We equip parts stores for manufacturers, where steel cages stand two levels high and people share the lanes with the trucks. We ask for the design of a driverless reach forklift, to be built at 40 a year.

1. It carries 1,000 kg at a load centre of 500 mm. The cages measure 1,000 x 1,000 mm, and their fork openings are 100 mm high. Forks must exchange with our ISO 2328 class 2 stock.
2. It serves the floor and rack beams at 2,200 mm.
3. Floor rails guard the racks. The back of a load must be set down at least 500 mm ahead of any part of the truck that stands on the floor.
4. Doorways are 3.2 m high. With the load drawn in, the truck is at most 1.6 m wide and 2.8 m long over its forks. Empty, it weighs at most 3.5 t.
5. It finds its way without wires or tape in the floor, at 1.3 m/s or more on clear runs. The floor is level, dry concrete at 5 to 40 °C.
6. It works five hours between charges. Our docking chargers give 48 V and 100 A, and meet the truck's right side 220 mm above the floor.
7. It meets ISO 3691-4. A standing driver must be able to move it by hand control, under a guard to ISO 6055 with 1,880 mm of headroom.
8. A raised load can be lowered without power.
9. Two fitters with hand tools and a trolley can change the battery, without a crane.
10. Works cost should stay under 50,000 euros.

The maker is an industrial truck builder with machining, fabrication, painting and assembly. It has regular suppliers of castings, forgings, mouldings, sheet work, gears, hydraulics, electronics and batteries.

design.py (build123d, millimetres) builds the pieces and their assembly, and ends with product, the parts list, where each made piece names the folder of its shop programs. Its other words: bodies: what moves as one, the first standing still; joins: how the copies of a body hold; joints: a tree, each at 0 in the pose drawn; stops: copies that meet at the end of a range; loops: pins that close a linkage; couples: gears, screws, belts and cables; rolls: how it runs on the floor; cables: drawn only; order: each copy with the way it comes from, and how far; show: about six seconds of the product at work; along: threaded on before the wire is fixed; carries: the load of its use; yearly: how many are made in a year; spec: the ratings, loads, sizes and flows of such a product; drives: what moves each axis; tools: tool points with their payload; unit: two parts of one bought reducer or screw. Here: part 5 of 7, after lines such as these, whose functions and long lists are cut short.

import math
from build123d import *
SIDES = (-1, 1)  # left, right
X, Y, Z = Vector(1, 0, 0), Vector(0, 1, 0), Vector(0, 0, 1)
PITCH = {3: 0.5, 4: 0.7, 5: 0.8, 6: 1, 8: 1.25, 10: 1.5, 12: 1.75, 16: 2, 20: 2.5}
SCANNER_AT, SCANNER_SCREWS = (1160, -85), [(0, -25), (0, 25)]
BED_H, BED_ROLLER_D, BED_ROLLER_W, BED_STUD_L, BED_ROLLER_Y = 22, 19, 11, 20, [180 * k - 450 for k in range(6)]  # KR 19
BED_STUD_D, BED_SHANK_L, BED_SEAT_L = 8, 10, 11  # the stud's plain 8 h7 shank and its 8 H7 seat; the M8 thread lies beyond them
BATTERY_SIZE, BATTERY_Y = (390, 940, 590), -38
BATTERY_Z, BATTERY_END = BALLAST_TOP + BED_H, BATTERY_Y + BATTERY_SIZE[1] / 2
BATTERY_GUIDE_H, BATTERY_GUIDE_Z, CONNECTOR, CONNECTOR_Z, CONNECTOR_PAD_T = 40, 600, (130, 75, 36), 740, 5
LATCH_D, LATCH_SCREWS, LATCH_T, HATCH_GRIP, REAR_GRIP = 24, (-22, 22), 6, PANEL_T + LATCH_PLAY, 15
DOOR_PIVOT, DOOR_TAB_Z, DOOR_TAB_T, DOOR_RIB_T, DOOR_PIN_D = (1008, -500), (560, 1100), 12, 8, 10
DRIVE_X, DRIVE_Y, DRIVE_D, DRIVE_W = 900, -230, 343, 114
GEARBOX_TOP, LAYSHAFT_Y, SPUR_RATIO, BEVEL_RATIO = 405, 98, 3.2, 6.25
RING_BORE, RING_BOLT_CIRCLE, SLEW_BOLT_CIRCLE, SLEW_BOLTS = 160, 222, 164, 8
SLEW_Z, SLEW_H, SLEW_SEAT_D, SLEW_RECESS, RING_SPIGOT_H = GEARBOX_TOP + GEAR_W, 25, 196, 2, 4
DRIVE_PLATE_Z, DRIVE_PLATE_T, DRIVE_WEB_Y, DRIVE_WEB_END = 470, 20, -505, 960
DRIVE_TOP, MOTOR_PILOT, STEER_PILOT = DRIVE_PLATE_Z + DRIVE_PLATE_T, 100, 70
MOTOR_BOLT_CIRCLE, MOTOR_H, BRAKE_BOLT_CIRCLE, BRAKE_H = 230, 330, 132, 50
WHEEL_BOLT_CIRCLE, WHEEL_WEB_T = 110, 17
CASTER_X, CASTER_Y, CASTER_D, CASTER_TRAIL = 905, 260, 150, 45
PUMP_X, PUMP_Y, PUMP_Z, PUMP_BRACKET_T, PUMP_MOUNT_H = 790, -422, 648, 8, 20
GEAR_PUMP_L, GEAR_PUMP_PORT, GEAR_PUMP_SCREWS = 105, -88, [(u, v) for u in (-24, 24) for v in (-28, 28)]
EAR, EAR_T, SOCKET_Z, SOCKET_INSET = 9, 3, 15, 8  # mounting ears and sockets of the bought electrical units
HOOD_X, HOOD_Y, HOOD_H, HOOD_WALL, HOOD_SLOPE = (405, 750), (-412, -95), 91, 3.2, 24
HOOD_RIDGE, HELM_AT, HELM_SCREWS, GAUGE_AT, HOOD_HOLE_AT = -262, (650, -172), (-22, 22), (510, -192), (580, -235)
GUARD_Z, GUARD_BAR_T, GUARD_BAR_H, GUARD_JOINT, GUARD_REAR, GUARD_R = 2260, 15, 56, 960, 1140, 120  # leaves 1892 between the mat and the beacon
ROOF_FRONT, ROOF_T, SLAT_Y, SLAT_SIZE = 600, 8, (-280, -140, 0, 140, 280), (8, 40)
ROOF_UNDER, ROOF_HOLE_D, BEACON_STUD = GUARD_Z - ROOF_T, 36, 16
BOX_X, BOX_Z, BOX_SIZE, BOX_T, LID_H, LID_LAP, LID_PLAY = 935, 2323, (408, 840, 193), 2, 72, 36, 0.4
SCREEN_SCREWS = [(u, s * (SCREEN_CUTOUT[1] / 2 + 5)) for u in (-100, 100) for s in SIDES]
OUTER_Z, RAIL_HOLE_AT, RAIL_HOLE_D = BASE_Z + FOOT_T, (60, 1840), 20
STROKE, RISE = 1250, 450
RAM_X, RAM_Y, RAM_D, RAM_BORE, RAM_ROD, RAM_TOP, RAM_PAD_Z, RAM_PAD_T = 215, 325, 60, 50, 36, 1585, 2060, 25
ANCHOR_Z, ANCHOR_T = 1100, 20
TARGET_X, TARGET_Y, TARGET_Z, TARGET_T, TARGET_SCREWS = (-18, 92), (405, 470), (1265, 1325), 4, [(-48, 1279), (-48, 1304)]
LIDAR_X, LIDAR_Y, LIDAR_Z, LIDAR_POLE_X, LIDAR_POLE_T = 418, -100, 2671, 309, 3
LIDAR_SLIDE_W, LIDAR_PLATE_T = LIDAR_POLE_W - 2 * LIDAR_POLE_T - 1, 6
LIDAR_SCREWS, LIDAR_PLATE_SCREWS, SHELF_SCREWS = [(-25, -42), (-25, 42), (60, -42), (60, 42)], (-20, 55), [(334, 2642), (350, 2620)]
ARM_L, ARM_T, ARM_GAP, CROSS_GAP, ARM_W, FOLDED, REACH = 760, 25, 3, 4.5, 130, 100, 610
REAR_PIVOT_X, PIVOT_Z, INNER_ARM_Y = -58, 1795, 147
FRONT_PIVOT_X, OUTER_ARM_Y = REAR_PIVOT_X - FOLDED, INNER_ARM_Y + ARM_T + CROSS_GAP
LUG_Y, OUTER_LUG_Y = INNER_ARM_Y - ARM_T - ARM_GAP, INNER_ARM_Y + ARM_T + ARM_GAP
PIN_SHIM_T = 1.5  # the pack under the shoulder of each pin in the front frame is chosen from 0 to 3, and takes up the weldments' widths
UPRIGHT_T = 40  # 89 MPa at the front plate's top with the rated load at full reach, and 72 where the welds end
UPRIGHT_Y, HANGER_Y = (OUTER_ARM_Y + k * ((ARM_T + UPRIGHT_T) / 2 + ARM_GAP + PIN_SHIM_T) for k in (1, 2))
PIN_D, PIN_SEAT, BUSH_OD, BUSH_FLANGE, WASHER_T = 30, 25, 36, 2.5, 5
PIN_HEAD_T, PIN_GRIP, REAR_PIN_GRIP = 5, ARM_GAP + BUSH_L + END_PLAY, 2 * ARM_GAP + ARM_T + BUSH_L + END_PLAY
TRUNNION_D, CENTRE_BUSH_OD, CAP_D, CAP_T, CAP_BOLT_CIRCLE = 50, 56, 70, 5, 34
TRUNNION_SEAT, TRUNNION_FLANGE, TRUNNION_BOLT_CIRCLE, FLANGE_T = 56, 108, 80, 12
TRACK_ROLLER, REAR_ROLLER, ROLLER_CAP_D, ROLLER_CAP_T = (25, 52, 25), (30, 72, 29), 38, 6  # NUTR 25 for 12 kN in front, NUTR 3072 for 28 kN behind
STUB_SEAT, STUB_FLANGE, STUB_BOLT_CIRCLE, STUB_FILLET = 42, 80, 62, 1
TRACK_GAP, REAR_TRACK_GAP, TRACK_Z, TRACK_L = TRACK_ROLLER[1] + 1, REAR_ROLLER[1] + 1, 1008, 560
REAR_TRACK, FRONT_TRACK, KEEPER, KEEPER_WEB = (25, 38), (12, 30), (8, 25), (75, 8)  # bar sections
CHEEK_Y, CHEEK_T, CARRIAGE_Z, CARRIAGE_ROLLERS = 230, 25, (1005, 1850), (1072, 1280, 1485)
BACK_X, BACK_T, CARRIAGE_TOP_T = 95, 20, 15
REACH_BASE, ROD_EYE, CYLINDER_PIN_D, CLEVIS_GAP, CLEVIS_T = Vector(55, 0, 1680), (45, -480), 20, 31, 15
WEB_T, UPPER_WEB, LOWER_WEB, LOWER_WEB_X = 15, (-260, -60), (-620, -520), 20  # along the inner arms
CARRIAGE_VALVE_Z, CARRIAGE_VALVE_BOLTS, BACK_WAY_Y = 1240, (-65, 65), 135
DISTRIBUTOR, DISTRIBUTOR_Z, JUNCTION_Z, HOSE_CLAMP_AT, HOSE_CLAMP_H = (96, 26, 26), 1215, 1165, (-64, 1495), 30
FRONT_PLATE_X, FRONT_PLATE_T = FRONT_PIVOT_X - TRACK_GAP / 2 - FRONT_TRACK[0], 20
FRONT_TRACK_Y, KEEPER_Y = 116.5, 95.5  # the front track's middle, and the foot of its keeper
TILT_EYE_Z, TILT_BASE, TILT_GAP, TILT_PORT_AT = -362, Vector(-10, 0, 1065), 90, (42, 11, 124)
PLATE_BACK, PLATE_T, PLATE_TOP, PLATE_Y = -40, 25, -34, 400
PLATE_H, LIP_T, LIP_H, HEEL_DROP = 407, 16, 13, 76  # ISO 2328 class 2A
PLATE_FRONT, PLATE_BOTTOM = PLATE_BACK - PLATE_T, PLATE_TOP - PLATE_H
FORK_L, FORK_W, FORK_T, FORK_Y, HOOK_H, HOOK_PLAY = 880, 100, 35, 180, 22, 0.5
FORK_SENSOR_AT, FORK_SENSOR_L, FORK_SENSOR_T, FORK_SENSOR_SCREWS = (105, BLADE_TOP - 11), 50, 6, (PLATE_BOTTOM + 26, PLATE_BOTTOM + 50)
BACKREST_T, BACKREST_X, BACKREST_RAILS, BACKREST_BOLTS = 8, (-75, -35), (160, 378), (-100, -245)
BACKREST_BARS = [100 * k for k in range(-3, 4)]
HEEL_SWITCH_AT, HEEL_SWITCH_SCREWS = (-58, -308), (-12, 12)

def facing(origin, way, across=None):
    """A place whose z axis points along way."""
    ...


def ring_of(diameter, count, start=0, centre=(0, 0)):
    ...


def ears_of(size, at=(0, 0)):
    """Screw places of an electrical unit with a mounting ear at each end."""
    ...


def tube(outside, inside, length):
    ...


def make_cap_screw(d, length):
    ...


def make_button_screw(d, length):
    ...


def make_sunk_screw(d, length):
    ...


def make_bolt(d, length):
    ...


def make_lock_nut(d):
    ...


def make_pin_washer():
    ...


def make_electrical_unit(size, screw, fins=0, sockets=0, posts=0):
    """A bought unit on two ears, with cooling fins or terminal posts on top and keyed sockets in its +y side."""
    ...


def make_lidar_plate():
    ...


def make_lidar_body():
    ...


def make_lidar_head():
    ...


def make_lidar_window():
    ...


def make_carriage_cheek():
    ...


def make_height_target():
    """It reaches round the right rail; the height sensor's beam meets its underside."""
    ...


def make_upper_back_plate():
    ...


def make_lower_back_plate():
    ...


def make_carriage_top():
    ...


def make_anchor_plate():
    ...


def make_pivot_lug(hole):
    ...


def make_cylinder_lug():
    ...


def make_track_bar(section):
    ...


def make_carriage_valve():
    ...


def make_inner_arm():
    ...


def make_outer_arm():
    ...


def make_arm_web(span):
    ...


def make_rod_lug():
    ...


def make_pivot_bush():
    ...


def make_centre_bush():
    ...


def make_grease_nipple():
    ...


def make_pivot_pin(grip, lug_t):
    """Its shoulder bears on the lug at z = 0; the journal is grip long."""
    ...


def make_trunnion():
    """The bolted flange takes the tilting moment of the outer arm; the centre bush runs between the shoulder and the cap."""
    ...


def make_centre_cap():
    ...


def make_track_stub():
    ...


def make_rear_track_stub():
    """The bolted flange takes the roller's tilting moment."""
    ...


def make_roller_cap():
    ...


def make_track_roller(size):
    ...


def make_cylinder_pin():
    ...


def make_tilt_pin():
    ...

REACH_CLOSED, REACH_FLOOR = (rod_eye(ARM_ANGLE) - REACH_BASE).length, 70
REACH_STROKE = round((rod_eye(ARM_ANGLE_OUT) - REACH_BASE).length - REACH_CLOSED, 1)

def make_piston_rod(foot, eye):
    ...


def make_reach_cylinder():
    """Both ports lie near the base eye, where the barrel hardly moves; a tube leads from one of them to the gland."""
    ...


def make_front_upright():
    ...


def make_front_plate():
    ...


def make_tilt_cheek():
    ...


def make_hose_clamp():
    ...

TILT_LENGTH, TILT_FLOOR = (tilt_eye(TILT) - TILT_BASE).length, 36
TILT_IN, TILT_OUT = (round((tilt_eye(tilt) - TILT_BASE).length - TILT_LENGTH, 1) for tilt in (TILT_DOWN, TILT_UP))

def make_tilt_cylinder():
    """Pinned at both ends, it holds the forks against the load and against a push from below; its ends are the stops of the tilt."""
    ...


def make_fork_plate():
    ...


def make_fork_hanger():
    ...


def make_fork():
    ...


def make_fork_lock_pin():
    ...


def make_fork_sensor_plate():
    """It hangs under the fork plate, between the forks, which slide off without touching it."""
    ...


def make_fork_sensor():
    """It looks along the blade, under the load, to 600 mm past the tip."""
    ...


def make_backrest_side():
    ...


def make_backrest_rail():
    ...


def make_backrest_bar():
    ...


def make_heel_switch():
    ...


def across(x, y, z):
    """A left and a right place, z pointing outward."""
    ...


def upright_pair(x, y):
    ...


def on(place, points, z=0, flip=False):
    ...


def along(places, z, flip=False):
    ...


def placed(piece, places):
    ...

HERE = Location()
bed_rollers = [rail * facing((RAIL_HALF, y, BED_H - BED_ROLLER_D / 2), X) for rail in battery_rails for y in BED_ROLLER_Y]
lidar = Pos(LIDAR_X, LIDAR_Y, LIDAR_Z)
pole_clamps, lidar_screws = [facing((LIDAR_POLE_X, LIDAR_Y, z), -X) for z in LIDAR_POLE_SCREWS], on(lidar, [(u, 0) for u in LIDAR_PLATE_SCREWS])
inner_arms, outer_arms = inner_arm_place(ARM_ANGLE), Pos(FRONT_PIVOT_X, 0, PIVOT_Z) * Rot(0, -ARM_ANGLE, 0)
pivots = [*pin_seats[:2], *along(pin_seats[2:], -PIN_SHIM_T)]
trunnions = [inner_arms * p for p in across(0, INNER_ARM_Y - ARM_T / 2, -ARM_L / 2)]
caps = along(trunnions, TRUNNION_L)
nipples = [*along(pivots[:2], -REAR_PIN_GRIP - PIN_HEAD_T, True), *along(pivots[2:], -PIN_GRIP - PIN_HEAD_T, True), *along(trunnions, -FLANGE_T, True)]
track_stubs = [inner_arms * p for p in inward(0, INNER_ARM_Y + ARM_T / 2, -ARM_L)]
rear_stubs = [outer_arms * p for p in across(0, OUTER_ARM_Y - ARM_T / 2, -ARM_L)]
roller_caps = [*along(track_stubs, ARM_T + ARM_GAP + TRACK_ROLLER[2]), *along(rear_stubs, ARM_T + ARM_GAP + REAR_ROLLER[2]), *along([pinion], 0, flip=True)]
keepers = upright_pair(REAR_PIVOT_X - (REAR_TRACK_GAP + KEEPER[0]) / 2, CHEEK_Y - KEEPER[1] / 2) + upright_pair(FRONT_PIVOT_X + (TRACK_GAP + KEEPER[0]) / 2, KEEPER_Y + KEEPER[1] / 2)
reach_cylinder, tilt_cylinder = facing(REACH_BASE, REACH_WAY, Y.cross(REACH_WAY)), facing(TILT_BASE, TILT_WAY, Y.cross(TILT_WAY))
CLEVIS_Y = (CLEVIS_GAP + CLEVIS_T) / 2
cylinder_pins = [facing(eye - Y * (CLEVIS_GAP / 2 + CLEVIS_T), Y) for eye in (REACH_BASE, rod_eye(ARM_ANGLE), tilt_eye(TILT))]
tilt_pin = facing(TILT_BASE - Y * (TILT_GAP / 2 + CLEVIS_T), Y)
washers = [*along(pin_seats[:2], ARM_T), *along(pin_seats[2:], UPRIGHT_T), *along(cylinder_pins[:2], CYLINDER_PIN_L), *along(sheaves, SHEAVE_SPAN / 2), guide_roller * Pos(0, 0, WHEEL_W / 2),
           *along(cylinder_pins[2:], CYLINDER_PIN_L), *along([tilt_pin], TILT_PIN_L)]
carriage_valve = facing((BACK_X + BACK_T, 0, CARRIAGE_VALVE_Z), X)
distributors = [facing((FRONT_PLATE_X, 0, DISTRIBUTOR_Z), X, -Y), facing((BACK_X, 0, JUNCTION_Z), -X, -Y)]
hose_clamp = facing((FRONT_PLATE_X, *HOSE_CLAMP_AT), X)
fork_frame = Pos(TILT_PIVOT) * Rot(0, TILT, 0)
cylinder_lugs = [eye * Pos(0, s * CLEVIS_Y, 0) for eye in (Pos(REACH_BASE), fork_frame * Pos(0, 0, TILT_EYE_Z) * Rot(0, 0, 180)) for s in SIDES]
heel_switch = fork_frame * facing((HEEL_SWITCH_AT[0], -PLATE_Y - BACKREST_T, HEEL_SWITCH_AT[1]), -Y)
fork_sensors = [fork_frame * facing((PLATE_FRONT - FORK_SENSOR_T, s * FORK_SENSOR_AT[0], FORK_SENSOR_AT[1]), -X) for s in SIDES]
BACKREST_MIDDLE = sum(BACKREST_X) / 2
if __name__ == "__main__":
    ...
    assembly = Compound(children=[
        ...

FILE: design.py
        lidar * Pos(0, 0, -LIDAR_PLATE_T) * make_lidar_plate(),  # Lidar plate-1
        *placed(make_sunk_screw(6, 16), lidar_screws),  # Lidar plate screw
        *placed(make_lock_nut(6), along(lidar_screws, -LIDAR_PLATE_T - LIDAR_POLE_T, True) + along(pole_clamps, -2 * LIDAR_POLE_T, True)),  # Lidar nut
        lidar * make_lidar_body(),  # Lidar body-1
        lidar * make_lidar_head(),  # Lidar head-1
        lidar * Pos(0, 0, 101) * make_lidar_window(),  # Lidar window-1
        *placed(make_cap_screw(5, 12), on(lidar, LIDAR_SCREWS, -LIDAR_PLATE_T, flip=True)),  # Lidar screw

        *placed(make_carriage_cheek(), [Pos(0, s * (CHEEK_Y + CHEEK_T / 2), 0) for s in SIDES]),  # Carriage cheek
        HERE * make_height_target(),  # Height target-1
        *placed(make_button_screw(6, 16), [facing((x, CHEEK_Y + CHEEK_T + TARGET_T, z), Y) for x, z in TARGET_SCREWS]),  # Target screw
        Pos(BACK_X, 0, 0) * make_upper_back_plate(),  # Upper back plate-1
        Pos(BACK_X, 0, 0) * make_lower_back_plate(),  # Lower back plate-1
        facing((50, -CHEEK_Y, CARRIAGE_Z[1] - CARRIAGE_TOP_T / 2), Y) * make_carriage_top(),  # Carriage top-1
        Pos(0, 0, ANCHOR_Z) * make_anchor_plate(),  # Anchor plate-1
        *placed(make_pivot_lug(PIN_SEAT), [Pos(REAR_PIVOT_X, s * LUG_Y, PIVOT_Z) for s in SIDES]),  # Pivot lug
        *placed(make_pivot_lug(PIN_D), [Pos(REAR_PIVOT_X, s * OUTER_LUG_Y, PIVOT_Z) for s in SIDES]),  # Outer pivot lug
        *placed(make_cylinder_lug(), cylinder_lugs),  # Cylinder lug
        *placed(make_track_bar(REAR_TRACK), upright_pair(REAR_PIVOT_X + (REAR_TRACK_GAP + REAR_TRACK[0]) / 2, CHEEK_Y - REAR_TRACK[1] / 2)),  # Rear track
        *placed(make_track_bar(FRONT_TRACK), upright_pair(FRONT_PLATE_X + FRONT_TRACK[0] / 2, FRONT_TRACK_Y)),  # Front track
        *placed(make_track_bar(KEEPER_WEB), upright_pair(FRONT_PLATE_X + KEEPER_WEB[0] / 2, KEEPER_Y - KEEPER_WEB[1] / 2)),  # Keeper web
        *placed(make_track_bar(KEEPER), keepers),  # Track keeper
        carriage_valve * make_carriage_valve(),  # Carriage valve-1
        *placed(make_cap_screw(8, 45), on(carriage_valve, [(y, 0) for y in CARRIAGE_VALVE_BOLTS], 30)),  # Carriage valve screw
        *placed(make_inner_arm(), [inner_arms * Pos(0, s * INNER_ARM_Y, 0) for s in SIDES]),  # Inner arm
        inner_arms * Pos(-WEB_T / 2, 0, 0) * make_arm_web(UPPER_WEB),  # Upper arm web-1
        inner_arms * Pos(LOWER_WEB_X, 0, 0) * make_arm_web(LOWER_WEB),  # Lower arm web-1
        *placed(make_rod_lug(), [inner_arms * Pos(0, s * CLEVIS_Y, 0) for s in SIDES]),  # Rod lug
        *placed(make_outer_arm(), [outer_arms * Pos(0, s * OUTER_ARM_Y, 0) for s in SIDES]),  # Outer arm
        *placed(make_trunnion(), trunnions),  # Trunnion
        *placed(make_sunk_screw(10, 35), [p for trunnion in trunnions for p in on(trunnion, ring_of(TRUNNION_BOLT_CIRCLE, 6, 30), -FLANGE_T, flip=True)]),  # Trunnion screw
        *placed(make_centre_bush(), along(trunnions, ARM_T + CROSS_GAP)),  # Centre bush
        *placed(make_centre_cap(), caps),  # Centre cap
        *placed(make_sunk_screw(5, 12), [p for cap in caps for p in on(cap, ring_of(CAP_BOLT_CIRCLE, 6), CAP_T)]),  # Cap screw
        *placed(make_track_stub(), track_stubs),  # Track stub

        *placed(make_track_roller(TRACK_ROLLER), along(track_stubs, ARM_T + ARM_GAP)),  # Track roller
        *placed(make_rear_track_stub(), rear_stubs),  # Rear track stub
        *placed(make_cap_screw(8, 35), [p for stub in rear_stubs for p in on(stub, ring_of(STUB_BOLT_CIRCLE, 6), -FLANGE_T, flip=True)]),  # Stub screw
        *placed(make_track_roller(REAR_ROLLER), along(rear_stubs, ARM_T + ARM_GAP)),  # Rear track roller
        *placed(make_roller_cap(), roller_caps),  # Roller cap
        *placed(make_sunk_screw(8, 20), along(roller_caps, ROLLER_CAP_T)),  # Roller cap screw
        *placed(make_pivot_bush(), along(pivots, -ARM_GAP, flip=True)),  # Pivot bush
        *placed(make_pivot_pin(REAR_PIN_GRIP, ARM_T), pivots[:2]),  # Rear pivot pin
        *placed(make_pivot_pin(PIN_GRIP, UPRIGHT_T), pivots[2:]),  # Pivot pin
        *placed(tube(35, PIN_SEAT + 0.1, PIN_SHIM_T), pivots[2:]),  # Pin shim
        *placed(make_grease_nipple(), nipples),  # Grease nipple
        *placed(make_cylinder_pin(), cylinder_pins),  # Cylinder pin
        *placed(make_pin_washer(), washers),  # Pin washer
        *placed(make_bolt(10, 25), along(washers, WASHER_T)),  # Pin bolt
        reach_cylinder * make_reach_cylinder(),  # Reach cylinder-1
        reach_cylinder * make_piston_rod(REACH_FLOOR, REACH_CLOSED),  # Reach cylinder rod-1

        *placed(make_front_upright(), [Pos(0, s * UPRIGHT_Y, 0) for s in SIDES]),  # Front upright
        Pos(FRONT_PLATE_X, 0, 0) * make_front_plate(),  # Front plate-1
        tilt_cylinder * make_tilt_cylinder(),  # Tilt cylinder-1
        tilt_cylinder * make_piston_rod(TILT_FLOOR - TILT_IN, TILT_LENGTH),  # Tilt cylinder rod-1
        *placed(make_tilt_cheek(), [Pos(TILT_BASE + Y * s * (TILT_GAP + CLEVIS_T) / 2) for s in SIDES]),  # Tilt cheek
        tilt_pin * make_tilt_pin(),  # Tilt pin-1
        hose_clamp * make_hose_clamp(),  # Hose clamp-1
        hose_clamp * Pos(0, 0, HOSE_CLAMP_H) * make_cap_screw(6, 40),  # Hose clamp screw-1
        *placed(make_electrical_unit(DISTRIBUTOR, 4, 0, 5), distributors),  # Sensor distributor
        *placed(make_button_screw(4, 8), [p for distributor in distributors for p in on(distributor, ears_of(DISTRIBUTOR), EAR_T)]),  # Distributor screw
        fork_frame * make_fork_plate(),  # Fork plate-1
        *placed(make_fork_hanger(), [fork_frame * Pos(0, s * HANGER_Y, 0) for s in SIDES]),  # Fork hanger
        *placed(make_fork(), [fork_frame * Pos(0, s * FORK_Y, 0) for s in SIDES]),  # Fork
        *placed(make_fork_lock_pin(), [fork_frame * Pos(PLATE_FRONT + LIP_T / 2, s * FORK_Y, PLATE_TOP + HOOK_H) for s in SIDES]),  # Fork lock pin
        *placed(make_fork_sensor_plate(), [fork_frame * Pos(PLATE_FRONT, s * FORK_SENSOR_AT[0], 0) for s in SIDES]),  # Fork sensor plate
        *placed(make_button_screw(6, 16), [fork_frame * facing((PLATE_FRONT - FORK_SENSOR_T, s * FORK_SENSOR_AT[0], z), -X) for s in SIDES for z in FORK_SENSOR_SCREWS]),  # Fork sensor screw
        *placed(make_fork_sensor(), fork_sensors),  # Fork sensor
        *placed(make_backrest_side(), [fork_frame * Pos(0, s * (PLATE_Y + BACKREST_T / 2), 0) for s in SIDES]),  # Backrest side
        *placed(make_backrest_rail(), [fork_frame * facing((BACKREST_MIDDLE, -PLATE_Y, z + BACKREST_T / 2), Y) for z in BACKREST_RAILS]),  # Backrest rail
        *placed(make_backrest_bar(), [fork_frame * Pos(BACKREST_MIDDLE, y, BACKREST_RAILS[0] + BACKREST_T) for y in BACKREST_BARS]),  # Backrest bar
        *placed(make_bolt(12, 25), [fork_frame * p for z in BACKREST_BOLTS for p in across(PLATE_BACK - PLATE_T / 2, PLATE_Y + BACKREST_T, z)]),  # Backrest bolt
        heel_switch * make_heel_switch(),  # Pallet switch-1
        *placed(make_cap_screw(4, 25), on(heel_switch, [(u, 0) for u in HEEL_SWITCH_SCREWS], 18)),  # Pallet switch screw
    ])


# The product's lists

WHITE, ORANGE, BLACK = "#e6ebea paint", "#f08814 paint", "#232527 paint"
S235, S355, DC01, CRMO = "mild steel S235", "structural steel S355", "steel DC01", "alloy steel 42CrMo4"
ZINC, DARK, TYRE = "zinc steel", "black plastic", "#c9a070 rubber"


def made(material, finish, *names):
    return {name: {"folder": name.lower().replace(" ", "_"), "material": material, "finish": finish} for name in names}


def standard(size, *names):
    return {name: {"bought": size} for name in names}


def bought(name, finish, grams, material="steel", threads=()):
    return {"bought": name, "finish": finish, "grams": grams, "material": material, **({"threads": list(threads)} if threads else {})}


def thread(d, start, end, male=False, pitch=None):
    return {"male": male, "d": d, "pitch": pitch or PITCH[d], "from": list(start), "to": list(end)}


def upright_threads(d, places, z0, z1):
    return [thread(d, (u, v, z0), (u, v, z1)) for u, v in places]


def copies(name, last, first=1):
    return [f"{name}-{k}" for k in range(first, last + 1)]


def joined(how, one, *others):
    return [[other, one, how] for other in others]


def paired(how, ones, others):
    return [[a, b, how] for a, b in zip(ones, others)]


def put(names, way=None, travel=None):
    names = [names] if isinstance(names, str) else list(names)
    return {"put": names, **({"from": list(way), "travel": travel} if way else {})}


def led_in(names, *moves):
    """The moves are counted from its place outward."""
    return {**put(names), "path": [list(move) for move in moves]}


def both_sides(name, travel, first=1, way=1):
    """A left and a right copy, each from its own side; way -1: from the middle."""
    return [put(f"{name}-{first + k}", Y * s * way, travel) for k, s in enumerate(SIDES)]


def group(name, *steps):
    return {"group": name, "steps": list(steps)}


def hinge(name, on_body, moves, at, axis, **more):
    return {"name": name, "type": "hinge", "on": on_body, "moves": moves, "at": list(at), "axis": list(axis), **more}


def slide(name, on_body, moves, at, axis, travel):
    return {"name": name, "type": "slide", "on": on_body, "moves": moves, "at": list(at), "axis": list(axis), "range": list(travel)}


def way_of(place):
    return place.z_axis.direction


def at(place, u=0, v=0, w=0):
    return (place * Pos(u, v, w)).position


def cable(d, finish, *route, radius=None):
    """A cable along straight runs with round corners; a name in the route says on which body the points after it lie."""
    body, points = "chassis", []
    for item in route:
        if isinstance(item, str):
            body = item
        else:
            points.append((body, Vector(item)))
    ways = [(b[1] - a[1]).normalized() for a, b in zip(points, points[1:])]
    through = [[points[0][0], list(points[0][1]), list(ways[0])]]
    for k, (body, here) in enumerate(points[1:-1], 1):
        before, after = ways[k - 1], ways[k]
        room = min((points[j][1] - here).length * (0.9 if j in (0, len(points) - 1) else 0.49) for j in (k - 1, k + 1))
        leg = min((radius or 4.5 * d) * math.tan(math.radians(before.get_angle(after)) / 2), room)
        through += [[body, list(here - before * leg), list(before)], [body, list(here + after * leg), list(after)]] if leg > 1 else [[body, list(here), list(after)]]
    return {"d": d, "finish": finish, "through": through + [[points[-1][0], list(points[-1][1]), list(ways[-1])]]}


GEARBOX = "steered drive gearbox, helical and bevel reducer 20:1, with taper roller bearings, seals and input spline DIN 5480 N28x1.25x21"
TRACTION_MOTOR = "AC traction motor 48 V 6.5 kW 2400 rpm 26 N m with speed encoder and shaft spline DIN 5480 W28x1.25x21"
STEERING_MOTOR = "brushless gear motor 48 V 400 W 3000 rpm with planetary gearbox 50:1, long output bearing for 6 kN, and absolute encoder"
LIFT_RAM = "hydraulic cylinder, single-acting, 50 mm bore x 1250, 160 bar, with hose-burst valve"
REACH_RAM = f"hydraulic cylinder, double-acting, 50 mm bore, 25 mm rod x {REACH_STROKE:.0f}, 160 bar, cushioned, with stroke encoder"
TILT_RAM = f"hydraulic cylinder, double-acting, 50 mm bore, 25 mm rod x {TILT_OUT - TILT_IN:.1f}, 160 bar, with stroke encoder and pilot-operated load-holding valves"
BATTERY = "sealed lithium iron phosphate traction battery 48 V 300 Ah in a ballasted tray, with BMS protection, thermistors and a keyed main relay"
CASTER, SLEW = f"sprung swivel caster {CASTER_D} x 70, polyurethane, its soft spring preloaded to 3 kN", "slewing ball bearing 130 x 242 x 37, with centring seats"
BRAKE, BED_ROLLER, HOSE_PULLEY = "spring-applied electromagnetic brake 24 V 50 W 60 N m, with keyed hub", "stud track roller bearing KR 19, M8", "three-groove hose pulley with sealed ball bearing 30 x 136 x 50"
DRIVE_WHEEL, SHEAVE, HINGE = "polyurethane drive wheel 343 x 114", "chain sheave with sealed ball bearing 30 x 132 x 50", "butt hinge 64 x 76, 180 degrees"
HATCH_LOCK, REAR_LOCK = "quarter-turn cam latch with detent, grip 6.5", "quarter-turn cam latch with detent, grip 15"
LATCH_THREADS = upright_threads(4, [(0, v) for v in LATCH_SCREWS], 0, LATCH_T - 0.4)
E_STOP, HELM, LIDAR = "emergency stop switch, two channels", "steering wheel sensor 5 V with friction brake", "navigation lidar 360 degrees 24 V 10 W"
WHEEL_BEARING = "sealed ball bearing 6305, 25 x 62 x 17"
CHARGER, BEACON, SCREEN = "charging contact plate 48 V 100 A", "LED beacon with warning sounder 24 V 3 W", "touch screen 10 inch 24 V 8 W, one-cable link"

pieces = {
    **made(S355, WHITE, "Base plate", "Leg", "Wheel plate", "Drive plate", "Guard side"),
    **made(S235, WHITE, "Leg nose", "Gusset", "Skirt", "Side skirt", "Left side skirt", "Left panel", "Right panel", "Front wall", "Bulkhead", "Partition", "Drive web", "Floor plate", "Deck", "Console pillar", "Console tab", "Door tab",
           "Door stop", "Battery guide", "Rear battery guide", "Pump bracket", "Guard rear bar", "Guard front bar", "Roof slat", "Roof plate", "Bumper", "Scanner visor"),
    **made(DC01, WHITE, "Post cover", "Post cover back"),
    **made(S235, BLACK, "Ballast slab", "Top ballast slab", "Battery stop", "Tank base", "Tank neck", "Filter flange", "Strainer flange", "Backrest side", "Backrest rail", "Backrest bar", "Scanner plate", "Fork sensor plate"),
    **made(DC01, "steel", "Tank baffle"),
    **made(DC01, BLACK, "Tank shell", "Tank side", "Tank lid", "Lidar pole", "Lidar pole slide", "Lidar shelf"),
    **made(DC01, ORANGE, "Battery door", "Rear door", "Roof box", "Roof lid", "Display box", "Display back"),
    **made(S235, ORANGE, "Door rib", "Display post", "Display pole", "Pole sleeve", "Pole plate", "Pole flange"),
    **made(S355, BLACK, "Mast foot", "Left outer rail", "Right outer rail", "Mast low tie", "Mast middle tie", "Tie cheek", "Tie rib", "Mast top tie", "Inner rail", "Inner low tie", "Inner top tie", "Ram bracket", "Ram pad",
           "Sheave cheek", "Sheave beam", "Roller stub", "Carriage cheek", "Upper back plate", "Lower back plate", "Carriage top", "Anchor plate", "Pivot lug", "Outer pivot lug", "Cylinder lug", "Inner arm",
           "Upper arm web", "Lower arm web", "Rod lug", "Outer arm", "Front upright", "Front plate", "Tilt cheek", "Fork plate", "Fork hanger", "Track keeper", "Keeper web"),
    **made("wear steel 450 HB", BLACK, "Rear track", "Front track"),
    **made(S355, "blackened steel", "Wheel axle", "Axle flag"),
    **made("steel C45", "steel", "Wheel hub"),
    **made(CRMO, "blackened steel", "Guide post", "Trunnion", "Track stub", "Rear track stub", "Pivot pin", "Rear pivot pin", "Cylinder pin", "Tilt pin", "Sheave pin", "Ring gear", "Steering pinion"),
    **made(S235, ZINC, "Centre spacer", "End spacer", "Pin washer", "Centre cap", "Roller cap", "Battery rail", "Height target", "Pipe plate", "Pipe bar", "Drop pipe", *[f"Pipe {k}" for k in "ABCDEF"]),
    **made("phosphor bronze", "bronze", "Pivot bush", "Centre bush"),
    **made("aluminium 5052-H32", "aluminium", "Heat plate", "Mounting plate"),
    **made("aluminium 5052-H32", BLACK, "Lidar plate"),
    **made("ABS", "#26282b plastic", "Console", "Instrument hood"),
    **made("rubber NBR", "black rubber", "Battery buffer", "Knee pad"),
    **made("FR4", "green", "Interface board"),

    **standard("ISO4762 M3x6", "Board screw", "Screen screw"), **standard("ISO4762 M4x25", "Pallet switch screw"), **standard("ISO4762 M5x10", "Module screw"),
    **standard("ISO4762 M8x120", "Gear pump screw"), **standard("ISO4762 M5x12", "Lidar screw"), **standard("ISO4762 M5x16", "Scanner screw"),
    **standard("ISO4762 M6x10", "Controller screw", "Connector screw"), **standard("ISO4762 M6x12", "Pole flange screw"), **standard("ISO4762 M6x16", "Filter screw", "Pole clamp screw", "Heat plate screw", "Pipe plate screw", "Scanner plate screw"),
    **standard("ISO4762 M6x25", "Steering motor screw"), **standard("ISO4762 M6x40", "Hose clamp screw", "Lowering valve screw"), **standard("ISO4762 M6x60", "Brake screw"), **standard("ISO4762 M8x12", "Tank screw"),
    **standard("ISO4762 M8x20", "Valve block screw", "Pump screw", "Box screw"), **standard("ISO4762 M8x35", "Stub screw"), **standard("ISO4762 M8x45", "Carriage valve screw"),
    **standard("ISO4762 M8x70", "Ring gear screw"), **standard("ISO4762 M10x30", "Traction motor screw"), **standard("ISO4762 M12x25", "Caster screw"), **standard("ISO4762 M12x30", "Wheel screw"),
    **standard("ISO4762 M12x45", "Rod screw"), **standard("ISO4762 M16x40", "Mast foot screw"), **standard("ISO4762 M16x220", "Ballast screw"),
    **standard("ISO7380 M4x8", "Unit screw", "Latch screw", "Lid screw", "Height sensor screw", "Distributor screw", "Post cover screw"), **standard("ISO7380 M4x12", "Steering sensor screw"),
    **standard("ISO7380 M5x8", "Tongue screw", "Console rim screw"), **standard("ISO7380 M5x12", "Steering wheel screw"), **standard("ISO7380 M5x16", "Door leaf screw", "Shelf screw"),
    **standard("ISO7380 M5x10", "Switch screw", "Display screw", "Hinge screw", "Pole plate screw"), **standard("ISO7380 M6x16", "Flag screw", "Console screw", "Target screw", "Fork sensor screw"),
    **standard("ISO7380 M6x12", "Visor screw"), **standard("ISO7380 M6x25", "Charging plate screw"), **standard("ISO7380 M6x35", "Pipe bar screw"),
    **standard("ISO10642 M5x12", "Cap screw", "Front scanner screw"), **standard("ISO10642 M6x16", "Lidar plate screw"), **standard("ISO10642 M8x20", "Roller cap screw"),
    **standard("ISO10642 M10x35", "Trunnion screw"), **standard("ISO10642 M10x40", "Rail screw", "Slewing bearing screw"),
    **standard("ISO4017 M10x25", "Bumper bolt", "Battery stop bolt", "Pin bolt"), **standard("ISO4017 M10x40", "Cylinder clamp bolt"),
    **standard("ISO4017 M12x25", "Backrest bolt"), **standard("ISO4017 M12x30", "Mast tie bolt"), **standard("ISO4017 M12x45", "Battery clamp bolt"), **standard("ISO4017 M8x12", "Pole bolt"),
    **standard("ISO4032 M12", "Battery clamp nut"), **standard("ISO4032 M16", "Anchor nut"), **standard("ISO4035 M8", "Antenna nut"), **standard("STANDOFF M3x12", "Board standoff"),
    **standard("ISO7040 M5", "Door leaf nut", "Shelf nut"), **standard("ISO7040 M6", "Lidar nut"), **standard("CLINCH M4", "Lid nut"), **standard("CLINCH M5", "Pole plate nut"),

    "Wheel bearing inner ring": bought(WHEEL_BEARING, "steel", 70), "Wheel bearing outer ring": bought(WHEEL_BEARING, "steel", 160),
    "Wheel tyre": bought("polyurethane tread 140 x 100 x 100, for bonding", TYRE, 900, "polyurethane"),
    "Caster plate": bought(CASTER, ZINC, 3200), "Caster fork": bought(CASTER, ZINC, 4200), "Caster wheel": bought(CASTER, TYRE, 4000, "polyurethane"),
    "Safety edge": bought("pressure-sensitive safety edge 28 x 32, two channels", "black rubber", 1500, "rubber EPDM"),
    "Safety scanner": bought("safety laser scanner 24 V 4 W", DARK, 700, "PC", upright_threads(5, SCANNER_SCREWS, 0, 10)),
    "Floor mat": bought("pressure-sensitive safety mat, two channels, made to shape", "black rubber", 1500, "rubber NBR"),
    "Bed roller stud": bought(BED_ROLLER, "steel", 16, "steel", [thread(BED_STUD_D, (0, 0, -BED_SHANK_L), (0, 0, -BED_STUD_L), True)]), "Bed roller": bought(BED_ROLLER, "steel", 14),
    "Battery tray": bought(BATTERY, BLACK, 370000, "steel",
                           [thread(6, *[(u, BATTERY_SIZE[1] / 2 + CONNECTOR_PAD_T - depth, CONNECTOR_Z - BATTERY_Z) for depth in (0, 9)]) for u, _ in ears_of(CONNECTOR)]),
    "Battery connector": bought("two-pole battery connector DIN 43589 320 A", DARK, 700, "PA6"),
    "Battery cells": bought(BATTERY, "#2f8f88 paint", 130000, "steel"),
    "Charging plate": bought(CHARGER, "#1f8a45 plastic", 1000, "PA6"), "Charging contact": bought(CHARGER, "copper", 150, "copper"), "Pilot contact": bought(CHARGER, "copper", 30, "copper"),
    "Door pin": bought("shoulder screw ISO 7379 10 x 10, M8", "blackened steel", 18, "steel", [thread(8, (0, 0, 0), (0, 0, -DOOR_TAB_T), True)]),
    "Fixed hinge leaf": bought(HINGE, BLACK, 110), "Door hinge leaf": bought(HINGE, BLACK, 90),
    "Battery latch": bought(HATCH_LOCK, DARK, 90, "zinc", LATCH_THREADS), "Battery latch tongue": bought(HATCH_LOCK, ZINC, 25),
    "Battery latch key": bought(HATCH_LOCK, "chrome", 20, "zinc", upright_threads(5, [(0, 0)], -HATCH_GRIP - 2.8, 6.2 - HATCH_GRIP)),
    "Rear latch": bought(REAR_LOCK, DARK, 220, "zinc", LATCH_THREADS), "Rear latch tongue": bought(REAR_LOCK, ZINC, 30),
    "Rear latch key": bought(REAR_LOCK, "chrome", 25, "zinc", upright_threads(5, [(0, 0)], -REAR_GRIP - 2.8, 6.2 - REAR_GRIP)),
    "Emergency stop switch": bought(E_STOP, DARK, 150, "PA6"), "Emergency stop button": bought(E_STOP, "#c8282a plastic", 15, "PA6"),
    "Gearbox housing": bought(GEARBOX, "dark grey paint", 30000, "cast iron", upright_threads(8, ring_of(RING_BOLT_CIRCLE, SLEW_BOLTS, 22.5), GEARBOX_TOP, GEARBOX_TOP - 18)),
    "Gearbox input pinion": bought(GEARBOX, "steel", 400), "Gearbox layshaft": bought(GEARBOX, "steel", 3900),
    "Gearbox axle": bought(GEARBOX, "steel", 6200, "steel", upright_threads(12, ring_of(WHEEL_BOLT_CIRCLE, 5), DRIVE_W / 2, DRIVE_W / 2 + 13.9)),
    "Drive wheel rim": bought(DRIVE_WHEEL, "dark grey paint", 18000, "cast iron"), "Drive wheel tyre": bought(DRIVE_WHEEL, TYRE, 4000, "polyurethane"),
    "Slewing bearing outer ring": bought(SLEW, "steel", 3000),
    "Slewing bearing inner ring": bought(SLEW, "steel", 3900, "steel", upright_threads(10, ring_of(SLEW_BOLT_CIRCLE, SLEW_BOLTS, 22.5), DRIVE_PLATE_Z + SLEW_RECESS - SLEW_Z, 5)),
    "Traction motor stator": bought(TRACTION_MOTOR, "#3a3d40 paint", 34000, "steel", upright_threads(6, ring_of(BRAKE_BOLT_CIRCLE, 3), MOTOR_H, MOTOR_H - 14)),
    "Traction motor rotor": bought(TRACTION_MOTOR, "steel", 15000),
    "Brake": bought(BRAKE, ZINC, 5300), "Brake disc": bought(BRAKE, "steel", 700),
    "Steering motor": bought(STEERING_MOTOR, "aluminium", 7500, "aluminium"), "Steering motor shaft": bought(STEERING_MOTOR, "steel", 700, "steel", upright_threads(8, [(0, 0)], GEARBOX_TOP + 0.5 - DRIVE_TOP, GEARBOX_TOP + 19.5 - DRIVE_TOP)),
    "Steering switch": bought("inductive switch M12x1 24 V, flush, 4 mm range, with lock nut", "steel", 30, "brass", [thread(12, (0, 0, 0), (0, 0, -DRIVE_PLATE_T), True, 1)]),
    "Pump motor": bought("AC pump motor 48 V 6.3 kW, 2200 to 2800 rpm", "#3a3d40 paint", 29000, "steel", upright_threads(8, GEAR_PUMP_SCREWS, 0, 18)),
    "Gear pump": bought("hydraulic gear pump 11 cm3, 160 bar", "aluminium", 3400, "aluminium"),
    "Pump mount": bought("anti-vibration mount 25 x 20, M8", "black rubber", 35, "steel", [thread(8, (0, 0, 0), (0, 0, -PUMP_BRACKET_T), True), thread(8, (0, 0, PUMP_MOUNT_H), (0, 0, PUMP_MOUNT_H - 10))]),
    "Breather cap": bought("tank breather filler cap M24x1.5", "#c8282a plastic", 50, "PA6", [thread(24, (0, 0, 25), (0, 0, 11), True, 1.5)]),
    "Drain valve": bought("oil drain valve M24x1.5 with hose tail and sealing ring", ZINC, 120, "steel", [thread(24, (0, 0, 0), (0, 0, -12), True, 1.5)]),
    "Sight glass": bought("oil sight glass M24x1.5 with sealing ring", "aluminium", 30, "aluminium", [thread(24, (0, 0, 0), (0, 0, -12), True, 1.5)]),
    "Return filter": bought("tank-top return filter 40 l/min, with O-ring", "aluminium", 800, "aluminium"),
    "Suction strainer": bought("tank-side suction strainer 50 l/min, 125 micron, with O-ring and DN25 hose tail", "aluminium", 300, "aluminium"),
    "Lowering valve": bought("hand-lowering needle valve 210 bar, limited to 5 l/min", ZINC, 850),
    "Valve block": bought("lift truck valve manifold 24 V with four proportional solenoids, reliefs of 160 bar and 110 bar for the lift, load-holding valve and pressure sensor", "aluminium", 6500, "aluminium"),
    "Motor controller": bought("AC motor controller 48 V 350 A, CAN, with key input and precharge", DARK, 2200, "aluminium"),
    "Steering controller": bought("steering controller 48 V 40 A, CAN, with key input and precharge", DARK, 700, "aluminium"),
    "Main contactor": bought("sealed main contactor 48 V 400 A with mirror contact, 24 V coil", DARK, 800, "PA6"), "Main fuse": bought("fuse 400 A in holder", DARK, 200, "PA6"),
    "Charging contactor": bought("sealed contactor 48 V 150 A, 24 V coil", DARK, 350, "PA6"), "Charging fuse": bought("fuse 125 A in holder", DARK, 180, "PA6"),
    "Branch fuses": bought("fuses 40 A, 10 A and 5 A in a three-way holder", DARK, 200, "PA6"), "Minus busbar": bought("insulated busbar 600 A, three studs", DARK, 250, "copper"),
    "Safety input module": bought("safety input and output module 24 V, CAN, 25 keyed M12 sockets", "#e8c61c plastic", 700, "PC"),
    "Sensor distributor": bought("four-port sensor and valve distributor 24 V, CAN", DARK, 90, "PA6"),
    "Steering sensor": bought(HELM, DARK, 180, "PA6", upright_threads(4, [(u, 0) for u in HELM_SCREWS], -HOOD_WALL, -HOOD_WALL - 10)), "Steering sensor shaft": bought(HELM, "steel", 45, "steel", upright_threads(5, [(0, 0)], 20, 10)),
    "Console sleeve": bought("flanged compression limiter M6 x 3.8", ZINC, 3), "Steering wheel": bought("steering wheel 128 mm", DARK, 140, "PA6"),
    "Battery gauge": bought("battery gauge and hour meter 24 V 1 W, CAN", "#8f9aa6 plastic", 90, "ABS", [thread(22, (0, 0, 0), (0, 0, -22), True, 1)]),
    "Box foot": bought("anti-vibration mount 40 x 63, M8", "black rubber", 130, "steel", [thread(8, (0, 0, 0), (0, 0, -ROOF_T), True), thread(8, (0, 0, BOX_Z - GUARD_Z), (0, 0, BOX_Z - GUARD_Z - 14))]),
    "Navigation computer": bought("fanless navigation computer 24 V 45 W with gyro, CAN and a one-cable display port with 24 V", "aluminium", 2600, "aluminium"),
    "Safety controller": bought("safety controller 24 V 6 W, two channels, with inputs for mode and hold-to-run", "#e8c61c plastic", 600, "PC"),
    "Wireless switch": bought("Ethernet switch and wireless client 24 V 8 W, with one passive 24 V PoE port", "#33507a paint", 400, "aluminium"),
    "Converter": bought("DC-DC converter 48 V to 24 V 360 W", "aluminium", 1000, "aluminium"),
    "Antenna": bought("wireless antenna, bulkhead mount", DARK, 35, "ABS", [thread(8, (0, 0, 0), (0, 0, -9), True)]),
    "Beacon": bought(BEACON, "light grey plastic", 120, "PC", [thread(20, (0, 0, 0), (0, 0, -BEACON_STUD), True, 1.5), thread(52, (0, 0, 70), (0, 0, 60), pitch=1.5)]),
    "Beacon lens": bought(BEACON, "#35e070 plastic", 50, "PC", [thread(52, (0, 0, 70), (0, 0, 62), True, 1.5)]),
    "Beacon nut": bought("lock nut M20x1.5", DARK, 3, "PA6", [thread(20, (0, 0, 0), (0, 0, 6), pitch=1.5)]),
    "Blue spot lamp": bought("blue LED spot lamp 24 V 6 W", DARK, 350, "aluminium", [thread(8, (0, 0, 0), (0, 0, ROOF_T), True)]),
    "Camera": bought("obstacle camera 24 V 3 W, passive PoE", DARK, 180, "aluminium", [thread(8, (0, 0, 0), (0, 0, ROOF_T), True)]),
    "Grommet": bought("open grommet for a 32 mm hole", "black rubber", 5, "rubber EPDM"), "Lamp grommet": bought("open grommet for a 20 mm hole", "black rubber", 3, "rubber EPDM"),
    "Roof grommet": bought("open grommet for a 36 mm hole in 8 mm", "black rubber", 8, "rubber EPDM"), "Pole grommet": bought("open grommet for a 36 mm hole in 13 mm", "black rubber", 9, "rubber EPDM"),
    "Partition grommet": bought("open grommet for a 50 mm hole in 8 mm", "black rubber", 12, "rubber EPDM"), "Plate grommet": bought("open grommet for a 50 mm hole in 20 mm", "black rubber", 20, "rubber EPDM"),
    **{f"{name} window trim": bought("edge protection profile, cut to length", "black rubber", grams, "rubber EPDM") for name, grams in (("Hose", 25), ("Mast", 40), ("Motor", 65), ("Battery", 20))},
    "Roof gland": bought("hooded cable gland M20x1.5", "grey plastic", 70, "PA6", [thread(20, (0, 0, 0), (0, 0, -ROOF_T), True, 1.5)]),
    "Touch screen": bought(SCREEN, DARK, 1000, "aluminium", upright_threads(3, SCREEN_SCREWS, 0, -5.2)), "Touch screen glass": bought(SCREEN, "#9db8d8 plastic", 70, "PC"),
    "Display stop button": bought("emergency stop button 22 mm", "#c8282a plastic", 45, "PA6", [thread(22, (0, 0, 0), (0, 0, -15), True, 1)]),
    "Push button": bought("push button 22 mm with two contact blocks", DARK, 30, "PA6", [thread(22, (0, 0, 0), (0, 0, -15), True, 1)]),
    "Key switch": bought("key switch 22 mm, off, manual and automatic, with a power contact and two mode contacts", DARK, 60, "PA6", [thread(22, (0, 0, 0), (0, 0, -15), True, 1)]),
    "Button nut": bought("panel nut M22x1", DARK, 3, "PA6", [thread(22, (0, 0, 0), (0, 0, 5), pitch=1)]),
    "Lift cylinder": bought(LIFT_RAM, BLACK, 12500),
    "Lift cylinder rod": bought(LIFT_RAM, "chrome", 12000, "steel", upright_threads(12, [(0, 0)], RAM_PAD_Z - OUTER_Z, RAM_PAD_Z - OUTER_Z - 26)),
    "Mast roller": bought("mast roller bearing 40 x 129.5 x 32", "steel", 2700), "Roller shim": bought("shim ring DIN 988 40 x 50 x 1", "steel", 6),
    "Pin shim": bought("shim ring DIN 988 25 x 35 x 1.5", "steel", 6),
    "Sheave bearing": bought(SHEAVE, "steel", 350), "Sheave": bought(SHEAVE, "blackened steel", 2200),
    "Hose pulley bearing": bought(HOSE_PULLEY, "steel", 350), "Hose pulley": bought(HOSE_PULLEY, DARK, 550, "PA6"),
    "Chain anchor": bought("leaf chain anchor M16 for BL534", "blackened steel", 300, "steel", [thread(16, (0, 0, 60), (0, 0, -45), True)]),
    "Height sensor": bought("laser distance sensor 24 V 3 W, 4 m, CAN", DARK, 400, "aluminium"),
    "Hose coupling": bought("hose end with cutting-ring union 10L", ZINC, 85), "Short hose": bought("hydraulic hose DN8, 250 bar", "black rubber", 35, "rubber NBR"),
    "Lidar body": bought(LIDAR, "#1fa9ae paint", 600, "aluminium", upright_threads(5, LIDAR_SCREWS, 0, 10)),
    "Lidar head": bought(LIDAR, DARK, 200, "PC"), "Lidar window": bought(LIDAR, "#e0283c plastic", 20, "acrylic"),
    "Carriage valve": bought("solenoid selector valve 24 V with load-holding valves", "blackened steel", 4200),
    "Track roller": bought("yoke track roller bearing NUTR 25", "steel", 280), "Rear track roller": bought("yoke track roller bearing NUTR 3072", "steel", 700),
    "Hose clamp": bought("twin hose clamp DIN 3015-3, 12 mm", DARK, 30, "PP"),
    "Grease nipple": bought("grease nipple DIN 71412 M6", ZINC, 3, "steel", [thread(6, (0, 0, 0), (0, 0, -5.5), True)]),
    "Reach cylinder": bought(REACH_RAM, BLACK, 3300), "Reach cylinder rod": bought(REACH_RAM, "chrome", 1800),
    "Tilt cylinder": bought(TILT_RAM, BLACK, 2600), "Tilt cylinder rod": bought(TILT_RAM, "chrome", 1000),
    "Fork": bought("forged fork ISO 2328 class 2A, 100 x 35 x 880", "#a9aeaa paint", 35000, "steel",
                   [thread(20, (PLATE_FRONT + LIP_T / 2, 0, PLATE_TOP + HOOK_H), (PLATE_FRONT + LIP_T / 2, 0, PLATE_TOP), pitch=1.5)]),
    "Fork lock pin": bought("spring-loaded fork latch pin M20x1.5", ZINC, 110, "steel", [thread(20, (0, 0, 0), (0, 0, 2 - HOOK_H), True, 1.5)]),
    "Fork sensor": bought("photoelectric time-of-flight sensor M18x1 24 V, 1.5 m, with lock nut", DARK, 60, "brass", [thread(18, (0, 0, 0), (0, 0, -FORK_SENSOR_T), True, 1)]),
    "Pallet switch": bought("photoelectric pallet switch 24 V, 300 mm", "#14b08c plastic", 80, "PA6"),
}


def wheel_body(k):
    return [f"Wheel hub-{k}", f"Wheel tyre-{k}", *copies("Wheel bearing outer ring", 2 * k, 2 * k - 1)]


def fixing(last, first):
    return copies("Pin washer", last, first) + copies("Pin bolt", last, first)


def track_roller(k):
    return [f"{name}-{k}" for name in ("Track stub", "Track roller", "Roller cap", "Roller cap screw")]


def rear_roller(k):
    return [f"Rear track stub-{k}", f"Rear track roller-{k}", f"Roller cap-{k + 2}", f"Roller cap screw-{k + 2}"]


def outer_arm_body(k):
    return [f"Outer arm-{k}", f"Centre bush-{k}", f"Pivot bush-{k + 2}", *rear_roller(k), *copies("Stub screw", 6 * k, 6 * k - 5)]


bodies = {
    "chassis": ["Base plate-1"],
    "steered drive": ["Gearbox housing-1", "Ring gear-1", "Slewing bearing outer ring-1", *copies("Ring gear screw", SLEW_BOLTS)],
    "drive wheel": ["Gearbox axle-1", "Drive wheel rim-1", "Drive wheel tyre-1", *copies("Wheel screw", 5)],
    "layshaft": ["Gearbox layshaft-1"],
    "traction rotor": ["Traction motor rotor-1", "Gearbox input pinion-1", "Brake disc-1"],
    "steering pinion": ["Steering motor shaft-1", "Steering pinion-1", "Roller cap-5", "Roller cap screw-5"],
    "caster fork": ["Caster fork-1"], "caster wheel": ["Caster wheel-1"],
    "left load wheel": wheel_body(1), "right load wheel": wheel_body(2), "guide roller": wheel_body(3),
    **{f"bed roller {k}": [f"Bed roller-{k}"] for k in range(1, len(bed_rollers) + 1)},
    "inner mast": [*copies("Inner rail", 2), "Inner low tie-1", "Inner top tie-1", *copies("Ram bracket", 2), *copies("Ram pad", 2), *copies("Rod screw", 2), *copies("Lift cylinder rod", 2),
                   *copies("Sheave cheek", 6), "Sheave beam-1", *copies("Roller stub", 4), *copies("Roller shim", 4), *copies("Mast roller", 4),
                   *copies("Sheave pin", 3), *copies("Sheave bearing", 2), "Hose pulley bearing-1", *fixing(11, 9)],
    "left sheave": ["Sheave-1"], "right sheave": ["Sheave-2"], "hose pulley": ["Hose pulley-1"],
    "carriage": [*copies("Carriage cheek", 2), "Upper back plate-1", "Lower back plate-1", "Carriage top-1", "Anchor plate-1", *copies("Pivot lug", 2), *copies("Outer pivot lug", 2),
                 *copies("Cylinder lug", 2), *copies("Rear track", 2), *copies("Track keeper", 2), *copies("Grease nipple", 2), *copies("Plate grommet", 4, 3),
                 *copies("Roller stub", 10, 5), *copies("Roller shim", 10, 5), *copies("Mast roller", 10, 5), *copies("Chain anchor", 4, 3), *copies("Anchor nut", 4, 3), *copies("Anchor nut", 8, 7), "Carriage valve-1",
                 *copies("Carriage valve screw", 2), *copies("Rear pivot pin", 2), *fixing(2, 1), "Cylinder pin-1", *fixing(7, 7),
                 "Sensor distributor-2", *copies("Distributor screw", 4, 3), "Height target-1", *copies("Target screw", 2)],
    "inner arms": [*copies("Inner arm", 2), "Upper arm web-1", "Lower arm web-1", *copies("Rod lug", 2), *copies("Trunnion", 2), *copies("Trunnion screw", 12), *copies("Centre cap", 2), *copies("Cap screw", 12),
                   *copies("Pivot bush", 2), *track_roller(1), *track_roller(2), *copies("Grease nipple", 8, 7), "Cylinder pin-2", *fixing(8, 8)],
    "left outer arm": outer_arm_body(1), "right outer arm": outer_arm_body(2),
    "reach cylinder": ["Reach cylinder-1"], "reach rod": ["Reach cylinder rod-1"],
    "front frame": [*copies("Front upright", 2), "Front plate-1", *copies("Front track", 2), *copies("Keeper web", 2), *copies("Track keeper", 4, 3), *copies("Pivot pin", 4), *copies("Pin shim", 4), *fixing(6, 3),
                    *copies("Grease nipple", 6, 3), *copies("Tilt cheek", 2), "Tilt pin-1", *fixing(14, 14), "Sensor distributor-1", *copies("Distributor screw", 2), "Hose clamp-1", "Hose clamp screw-1"],
    "tilt cylinder": ["Tilt cylinder-1"], "tilt rod": ["Tilt cylinder rod-1"],
    "fork carriage": ["Fork plate-1", *copies("Cylinder lug", 4, 3), "Cylinder pin-3", *fixing(13, 13), *copies("Fork hanger", 2), *copies("Pivot bush", 6, 5),
                      *copies("Fork", 2), *copies("Fork lock pin", 2), *copies("Fork sensor plate", 2), *copies("Fork sensor screw", 4), *copies("Fork sensor", 2), *copies("Backrest side", 2),
                      *copies("Backrest rail", 2), *copies("Backrest bar", 7), *copies("Backrest bolt", 4), "Pallet switch-1", *copies("Pallet switch screw", 2)],
    "battery door": ["Battery door-1", *copies("Door hinge leaf", 2), *copies("Door leaf screw", 6), *copies("Door leaf nut", 6), "Battery latch-1", *copies("Latch screw", 2)],
    "battery latch": ["Battery latch key-1", "Battery latch tongue-1", "Tongue screw-1"],
    "rear door": ["Rear door-1", *copies("Door rib", 2), "Rear latch-1", *copies("Latch screw", 4, 3)],
    "rear latch": ["Rear latch key-1", "Rear latch tongue-1", "Tongue screw-2"],
    "steering wheel": ["Steering wheel-1", "Steering sensor shaft-1", "Steering wheel screw-1"],
}

PIPES = [f"Pipe {k}-1" for k in "ABCDEF"]

# All welds are MIG fillets. Screws in metal that have no lock nut go in with medium thread lock, which isn't listed
joins = [
    *joined("weld", "Base plate-1", "Front wall-1", "Bulkhead-1", "Partition-1", "Drive web-1", "Skirt-1", "Left side skirt-1", "Side skirt-1", "Left panel-1", "Right panel-1", *copies("Leg", 2)),
    *joined("weld", "Bulkhead-1", "Partition-1", "Drive plate-1", "Floor plate-1", "Deck-1", "Left panel-1", "Right panel-1"),
    *joined("weld", "Front wall-1", "Deck-1", "Left panel-1", "Right panel-1"),
    *joined("weld", "Drive plate-1", "Drive web-1", "Partition-1", "Pump bracket-1"),
    *joined("weld", "Floor plate-1", "Partition-1", "Right panel-1", "Skirt-1"),
    *joined("weld", "Skirt-1", "Left panel-1", "Right panel-1"), *joined("weld", "Partition-1", *copies("Console tab", 2)),
    *joined("weld", "Left side skirt-1", "Left panel-1", *copies("Gusset", 2)), *joined("weld", "Side skirt-1", "Right panel-1", *copies("Gusset", 4, 3)),
    *joined("weld", "Leg-1", *copies("Wheel plate", 2), *copies("Gusset", 2)), *joined("weld", "Leg-2", *copies("Wheel plate", 4, 3), *copies("Gusset", 4, 3)),
    *joined("weld", "Leg nose-1", *copies("Wheel plate", 2)), *joined("weld", "Leg nose-2", *copies("Wheel plate", 4, 3)),
    *joined("weld", "Deck-1", *copies("Console pillar", 4), *copies("Guard side", 2)), ["Battery guide-1", "Front wall-1", "weld"], ["Rear battery guide-1", "Bulkhead-1", "weld"],
    *joined("weld", "Left panel-1", *copies("Door tab", 2), "Guard side-1"), *joined("weld", "Right panel-1", "Door stop-1", "Guard side-2"),
    *[j for side in copies("Guard side", 2) for j in joined("weld", side, "Guard rear bar-1", "Guard front bar-1", "Roof plate-1")],
    *joined("weld", "Roof plate-1", *copies("Roof slat", 5)), *paired("weld", copies("Post cover back", 2), copies("Post cover", 2)),
    *paired("weld", copies("Wheel axle", 2), copies("Axle flag", 2)),
    *paired("glue", copies("Wheel tyre", 3), copies("Wheel hub", 3)),  # the wheel maker casts the tread onto the primed hub

    *[j for k in (1, 2, 3) for j in joined("press", f"Wheel hub-{k}", *copies("Wheel bearing outer ring", 2 * k, 2 * k - 1))],
    ["Guide post-1", "Leg-1", "press"], ["Floor mat-1", "Floor plate-1", "glue"], ["Knee pad-1", "Bulkhead-1", "glue"], ["Battery buffer-1", "Left panel-1", "glue"],
    ["Safety edge-1", "Bumper-1", "glue"],  # its C-rail is bonded to the bumper, and the rubber clips into the rail
    *joined("weld", "Rear door-1", *copies("Door rib", 2)),
    *joined("weld", "Tank shell-1", "Tank base-1", "Tank side-1", "Tank lid-1", "Tank baffle-1", "Strainer flange-1", *copies("Tank neck", 3, 2)),
    *joined("weld", "Tank base-1", "Tank side-1", "Tank baffle-1"), *joined("weld", "Tank lid-1", "Tank side-1", "Filter flange-1", "Tank neck-1"),
    ["Instrument hood-1", "Console-1", "glue"],
    *joined("press", "Mounting plate-1", *copies("Board standoff", 6)), *joined("snap", "Roof box-1", *copies("Grommet", 3), "Lamp grommet-1"),
    *joined("snap", "Front wall-1", "Hose window trim-1", "Mast window trim-1"), ["Motor window trim-1", "Bulkhead-1", "snap"], ["Battery window trim-1", "Deck-1", "snap"],
    ["Roof grommet-1", "Roof plate-1", "snap"], ["Pole grommet-1", "Pole flange-1", "snap"], ["Partition grommet-1", "Partition-1", "snap"], *paired("snap", copies("Plate grommet", 4), 2 * ["Drive plate-1"] + 2 * ["Lower back plate-1"]),
    *joined("press", "Roof box-1", *copies("Lid nut", 4)), *joined("press", "Display back-1", *copies("Pole plate nut", 4)),
    *joined("weld", "Display box-1", *copies("Display post", 4)), ["Pole flange-1", "Display pole-1", "weld"], ["Pole sleeve-1", "Pole plate-1", "weld"],
    *[j for rail in ("Left outer rail-1", "Right outer rail-1") for j in joined("weld", rail, "Mast foot-1", "Mast low tie-1", "Mast middle tie-1", "Mast top tie-1")],
    *paired("weld", copies("Tie cheek", 2), ["Left outer rail-1", "Right outer rail-1"]), *joined("weld", "Tie rib-1", *copies("Tie cheek", 2)),
    *joined("weld", "Mast middle tie-1", "Tie rib-1", *copies("Tie cheek", 2)), ["Lidar pole-1", "Mast top tie-1", "weld"],
    *[j for k in (1, 2) for j in joined("weld", f"Inner rail-{k}", "Inner low tie-1", f"Ram bracket-{k}", f"Roller stub-{k}", f"Roller stub-{k + 2}")],
    *[j for k in (1, 2) for j in joined("weld", f"Ram bracket-{k}", "Inner top tie-1", f"Ram pad-{k}", "Sheave beam-1")],
    *[j for beam in ("Inner top tie-1", "Sheave beam-1") for j in joined("weld", beam, *copies("Sheave cheek", 6))],
    *paired("press", copies("Mast roller", 10), copies("Roller stub", 10)),  # the inner ring only; mast and track rollers are drawn in one piece, and their outer rings turn
    *joined("solder", "Pipe plate-1", *PIPES), *joined("solder", "Pipe bar-1", *copies("Drop pipe", 6)),  # brazed by torch
    *paired("crimp", copies("Hose coupling", 24), PIPES + 2 * copies("Drop pipe", 6) + PIPES),  # a union nut draws a cutting ring into the pipe, and can be undone
    *paired("crimp", copies("Hose coupling", 12), 2 * copies("Short hose", 6)),
    *[j for k in (1, 2) for j in joined("weld", f"Carriage cheek-{k}", "Upper back plate-1", "Lower back plate-1", "Carriage top-1", "Anchor plate-1", f"Rear track-{k}", f"Track keeper-{k}",
                                           *[f"Roller stub-{k + n}" for n in (4, 6, 8)])],
    *[j for plate in ("Upper back plate-1", "Carriage top-1") for j in joined("weld", plate, *copies("Pivot lug", 2), *copies("Outer pivot lug", 2))],
    *joined("weld", "Upper back plate-1", "Carriage top-1", *copies("Cylinder lug", 2)), ["Anchor plate-1", "Lower back plate-1", "weld"],
    *[j for arm in copies("Inner arm", 2) for j in joined("weld", arm, "Upper arm web-1", "Lower arm web-1")], *joined("weld", "Lower arm web-1", *copies("Rod lug", 2)),
    *paired("press", copies("Trunnion", 2), copies("Inner arm", 2)), *paired("press", copies("Centre bush", 2), copies("Outer arm", 2)),
    *paired("press", copies("Pivot bush", 6), copies("Inner arm", 2) + copies("Outer arm", 2) + copies("Fork hanger", 2)),
    *paired("press", copies("Track stub", 2) + copies("Rear track stub", 2), copies("Inner arm", 2) + copies("Outer arm", 2)),
    *joined("weld", "Front plate-1", *copies("Front upright", 2), *copies("Front track", 2), *copies("Keeper web", 2), *copies("Tilt cheek", 2)), *paired("weld", copies("Track keeper", 4, 3), copies("Keeper web", 2)),
    *joined("weld", "Fork plate-1", *copies("Fork hanger", 2), *copies("Cylinder lug", 4, 3)),
    *[j for rail in copies("Backrest rail", 2) for j in joined("weld", rail, *copies("Backrest side", 2), *copies("Backrest bar", 7))],
]

CENTRE_PIVOT = (inner_arms * Pos(0, 0, -ARM_L / 2)).position
FOOT_Z = (inner_arms * Pos(0, 0, -ARM_L)).position.Z
LIFT = (-RISE, STROKE - RISE)
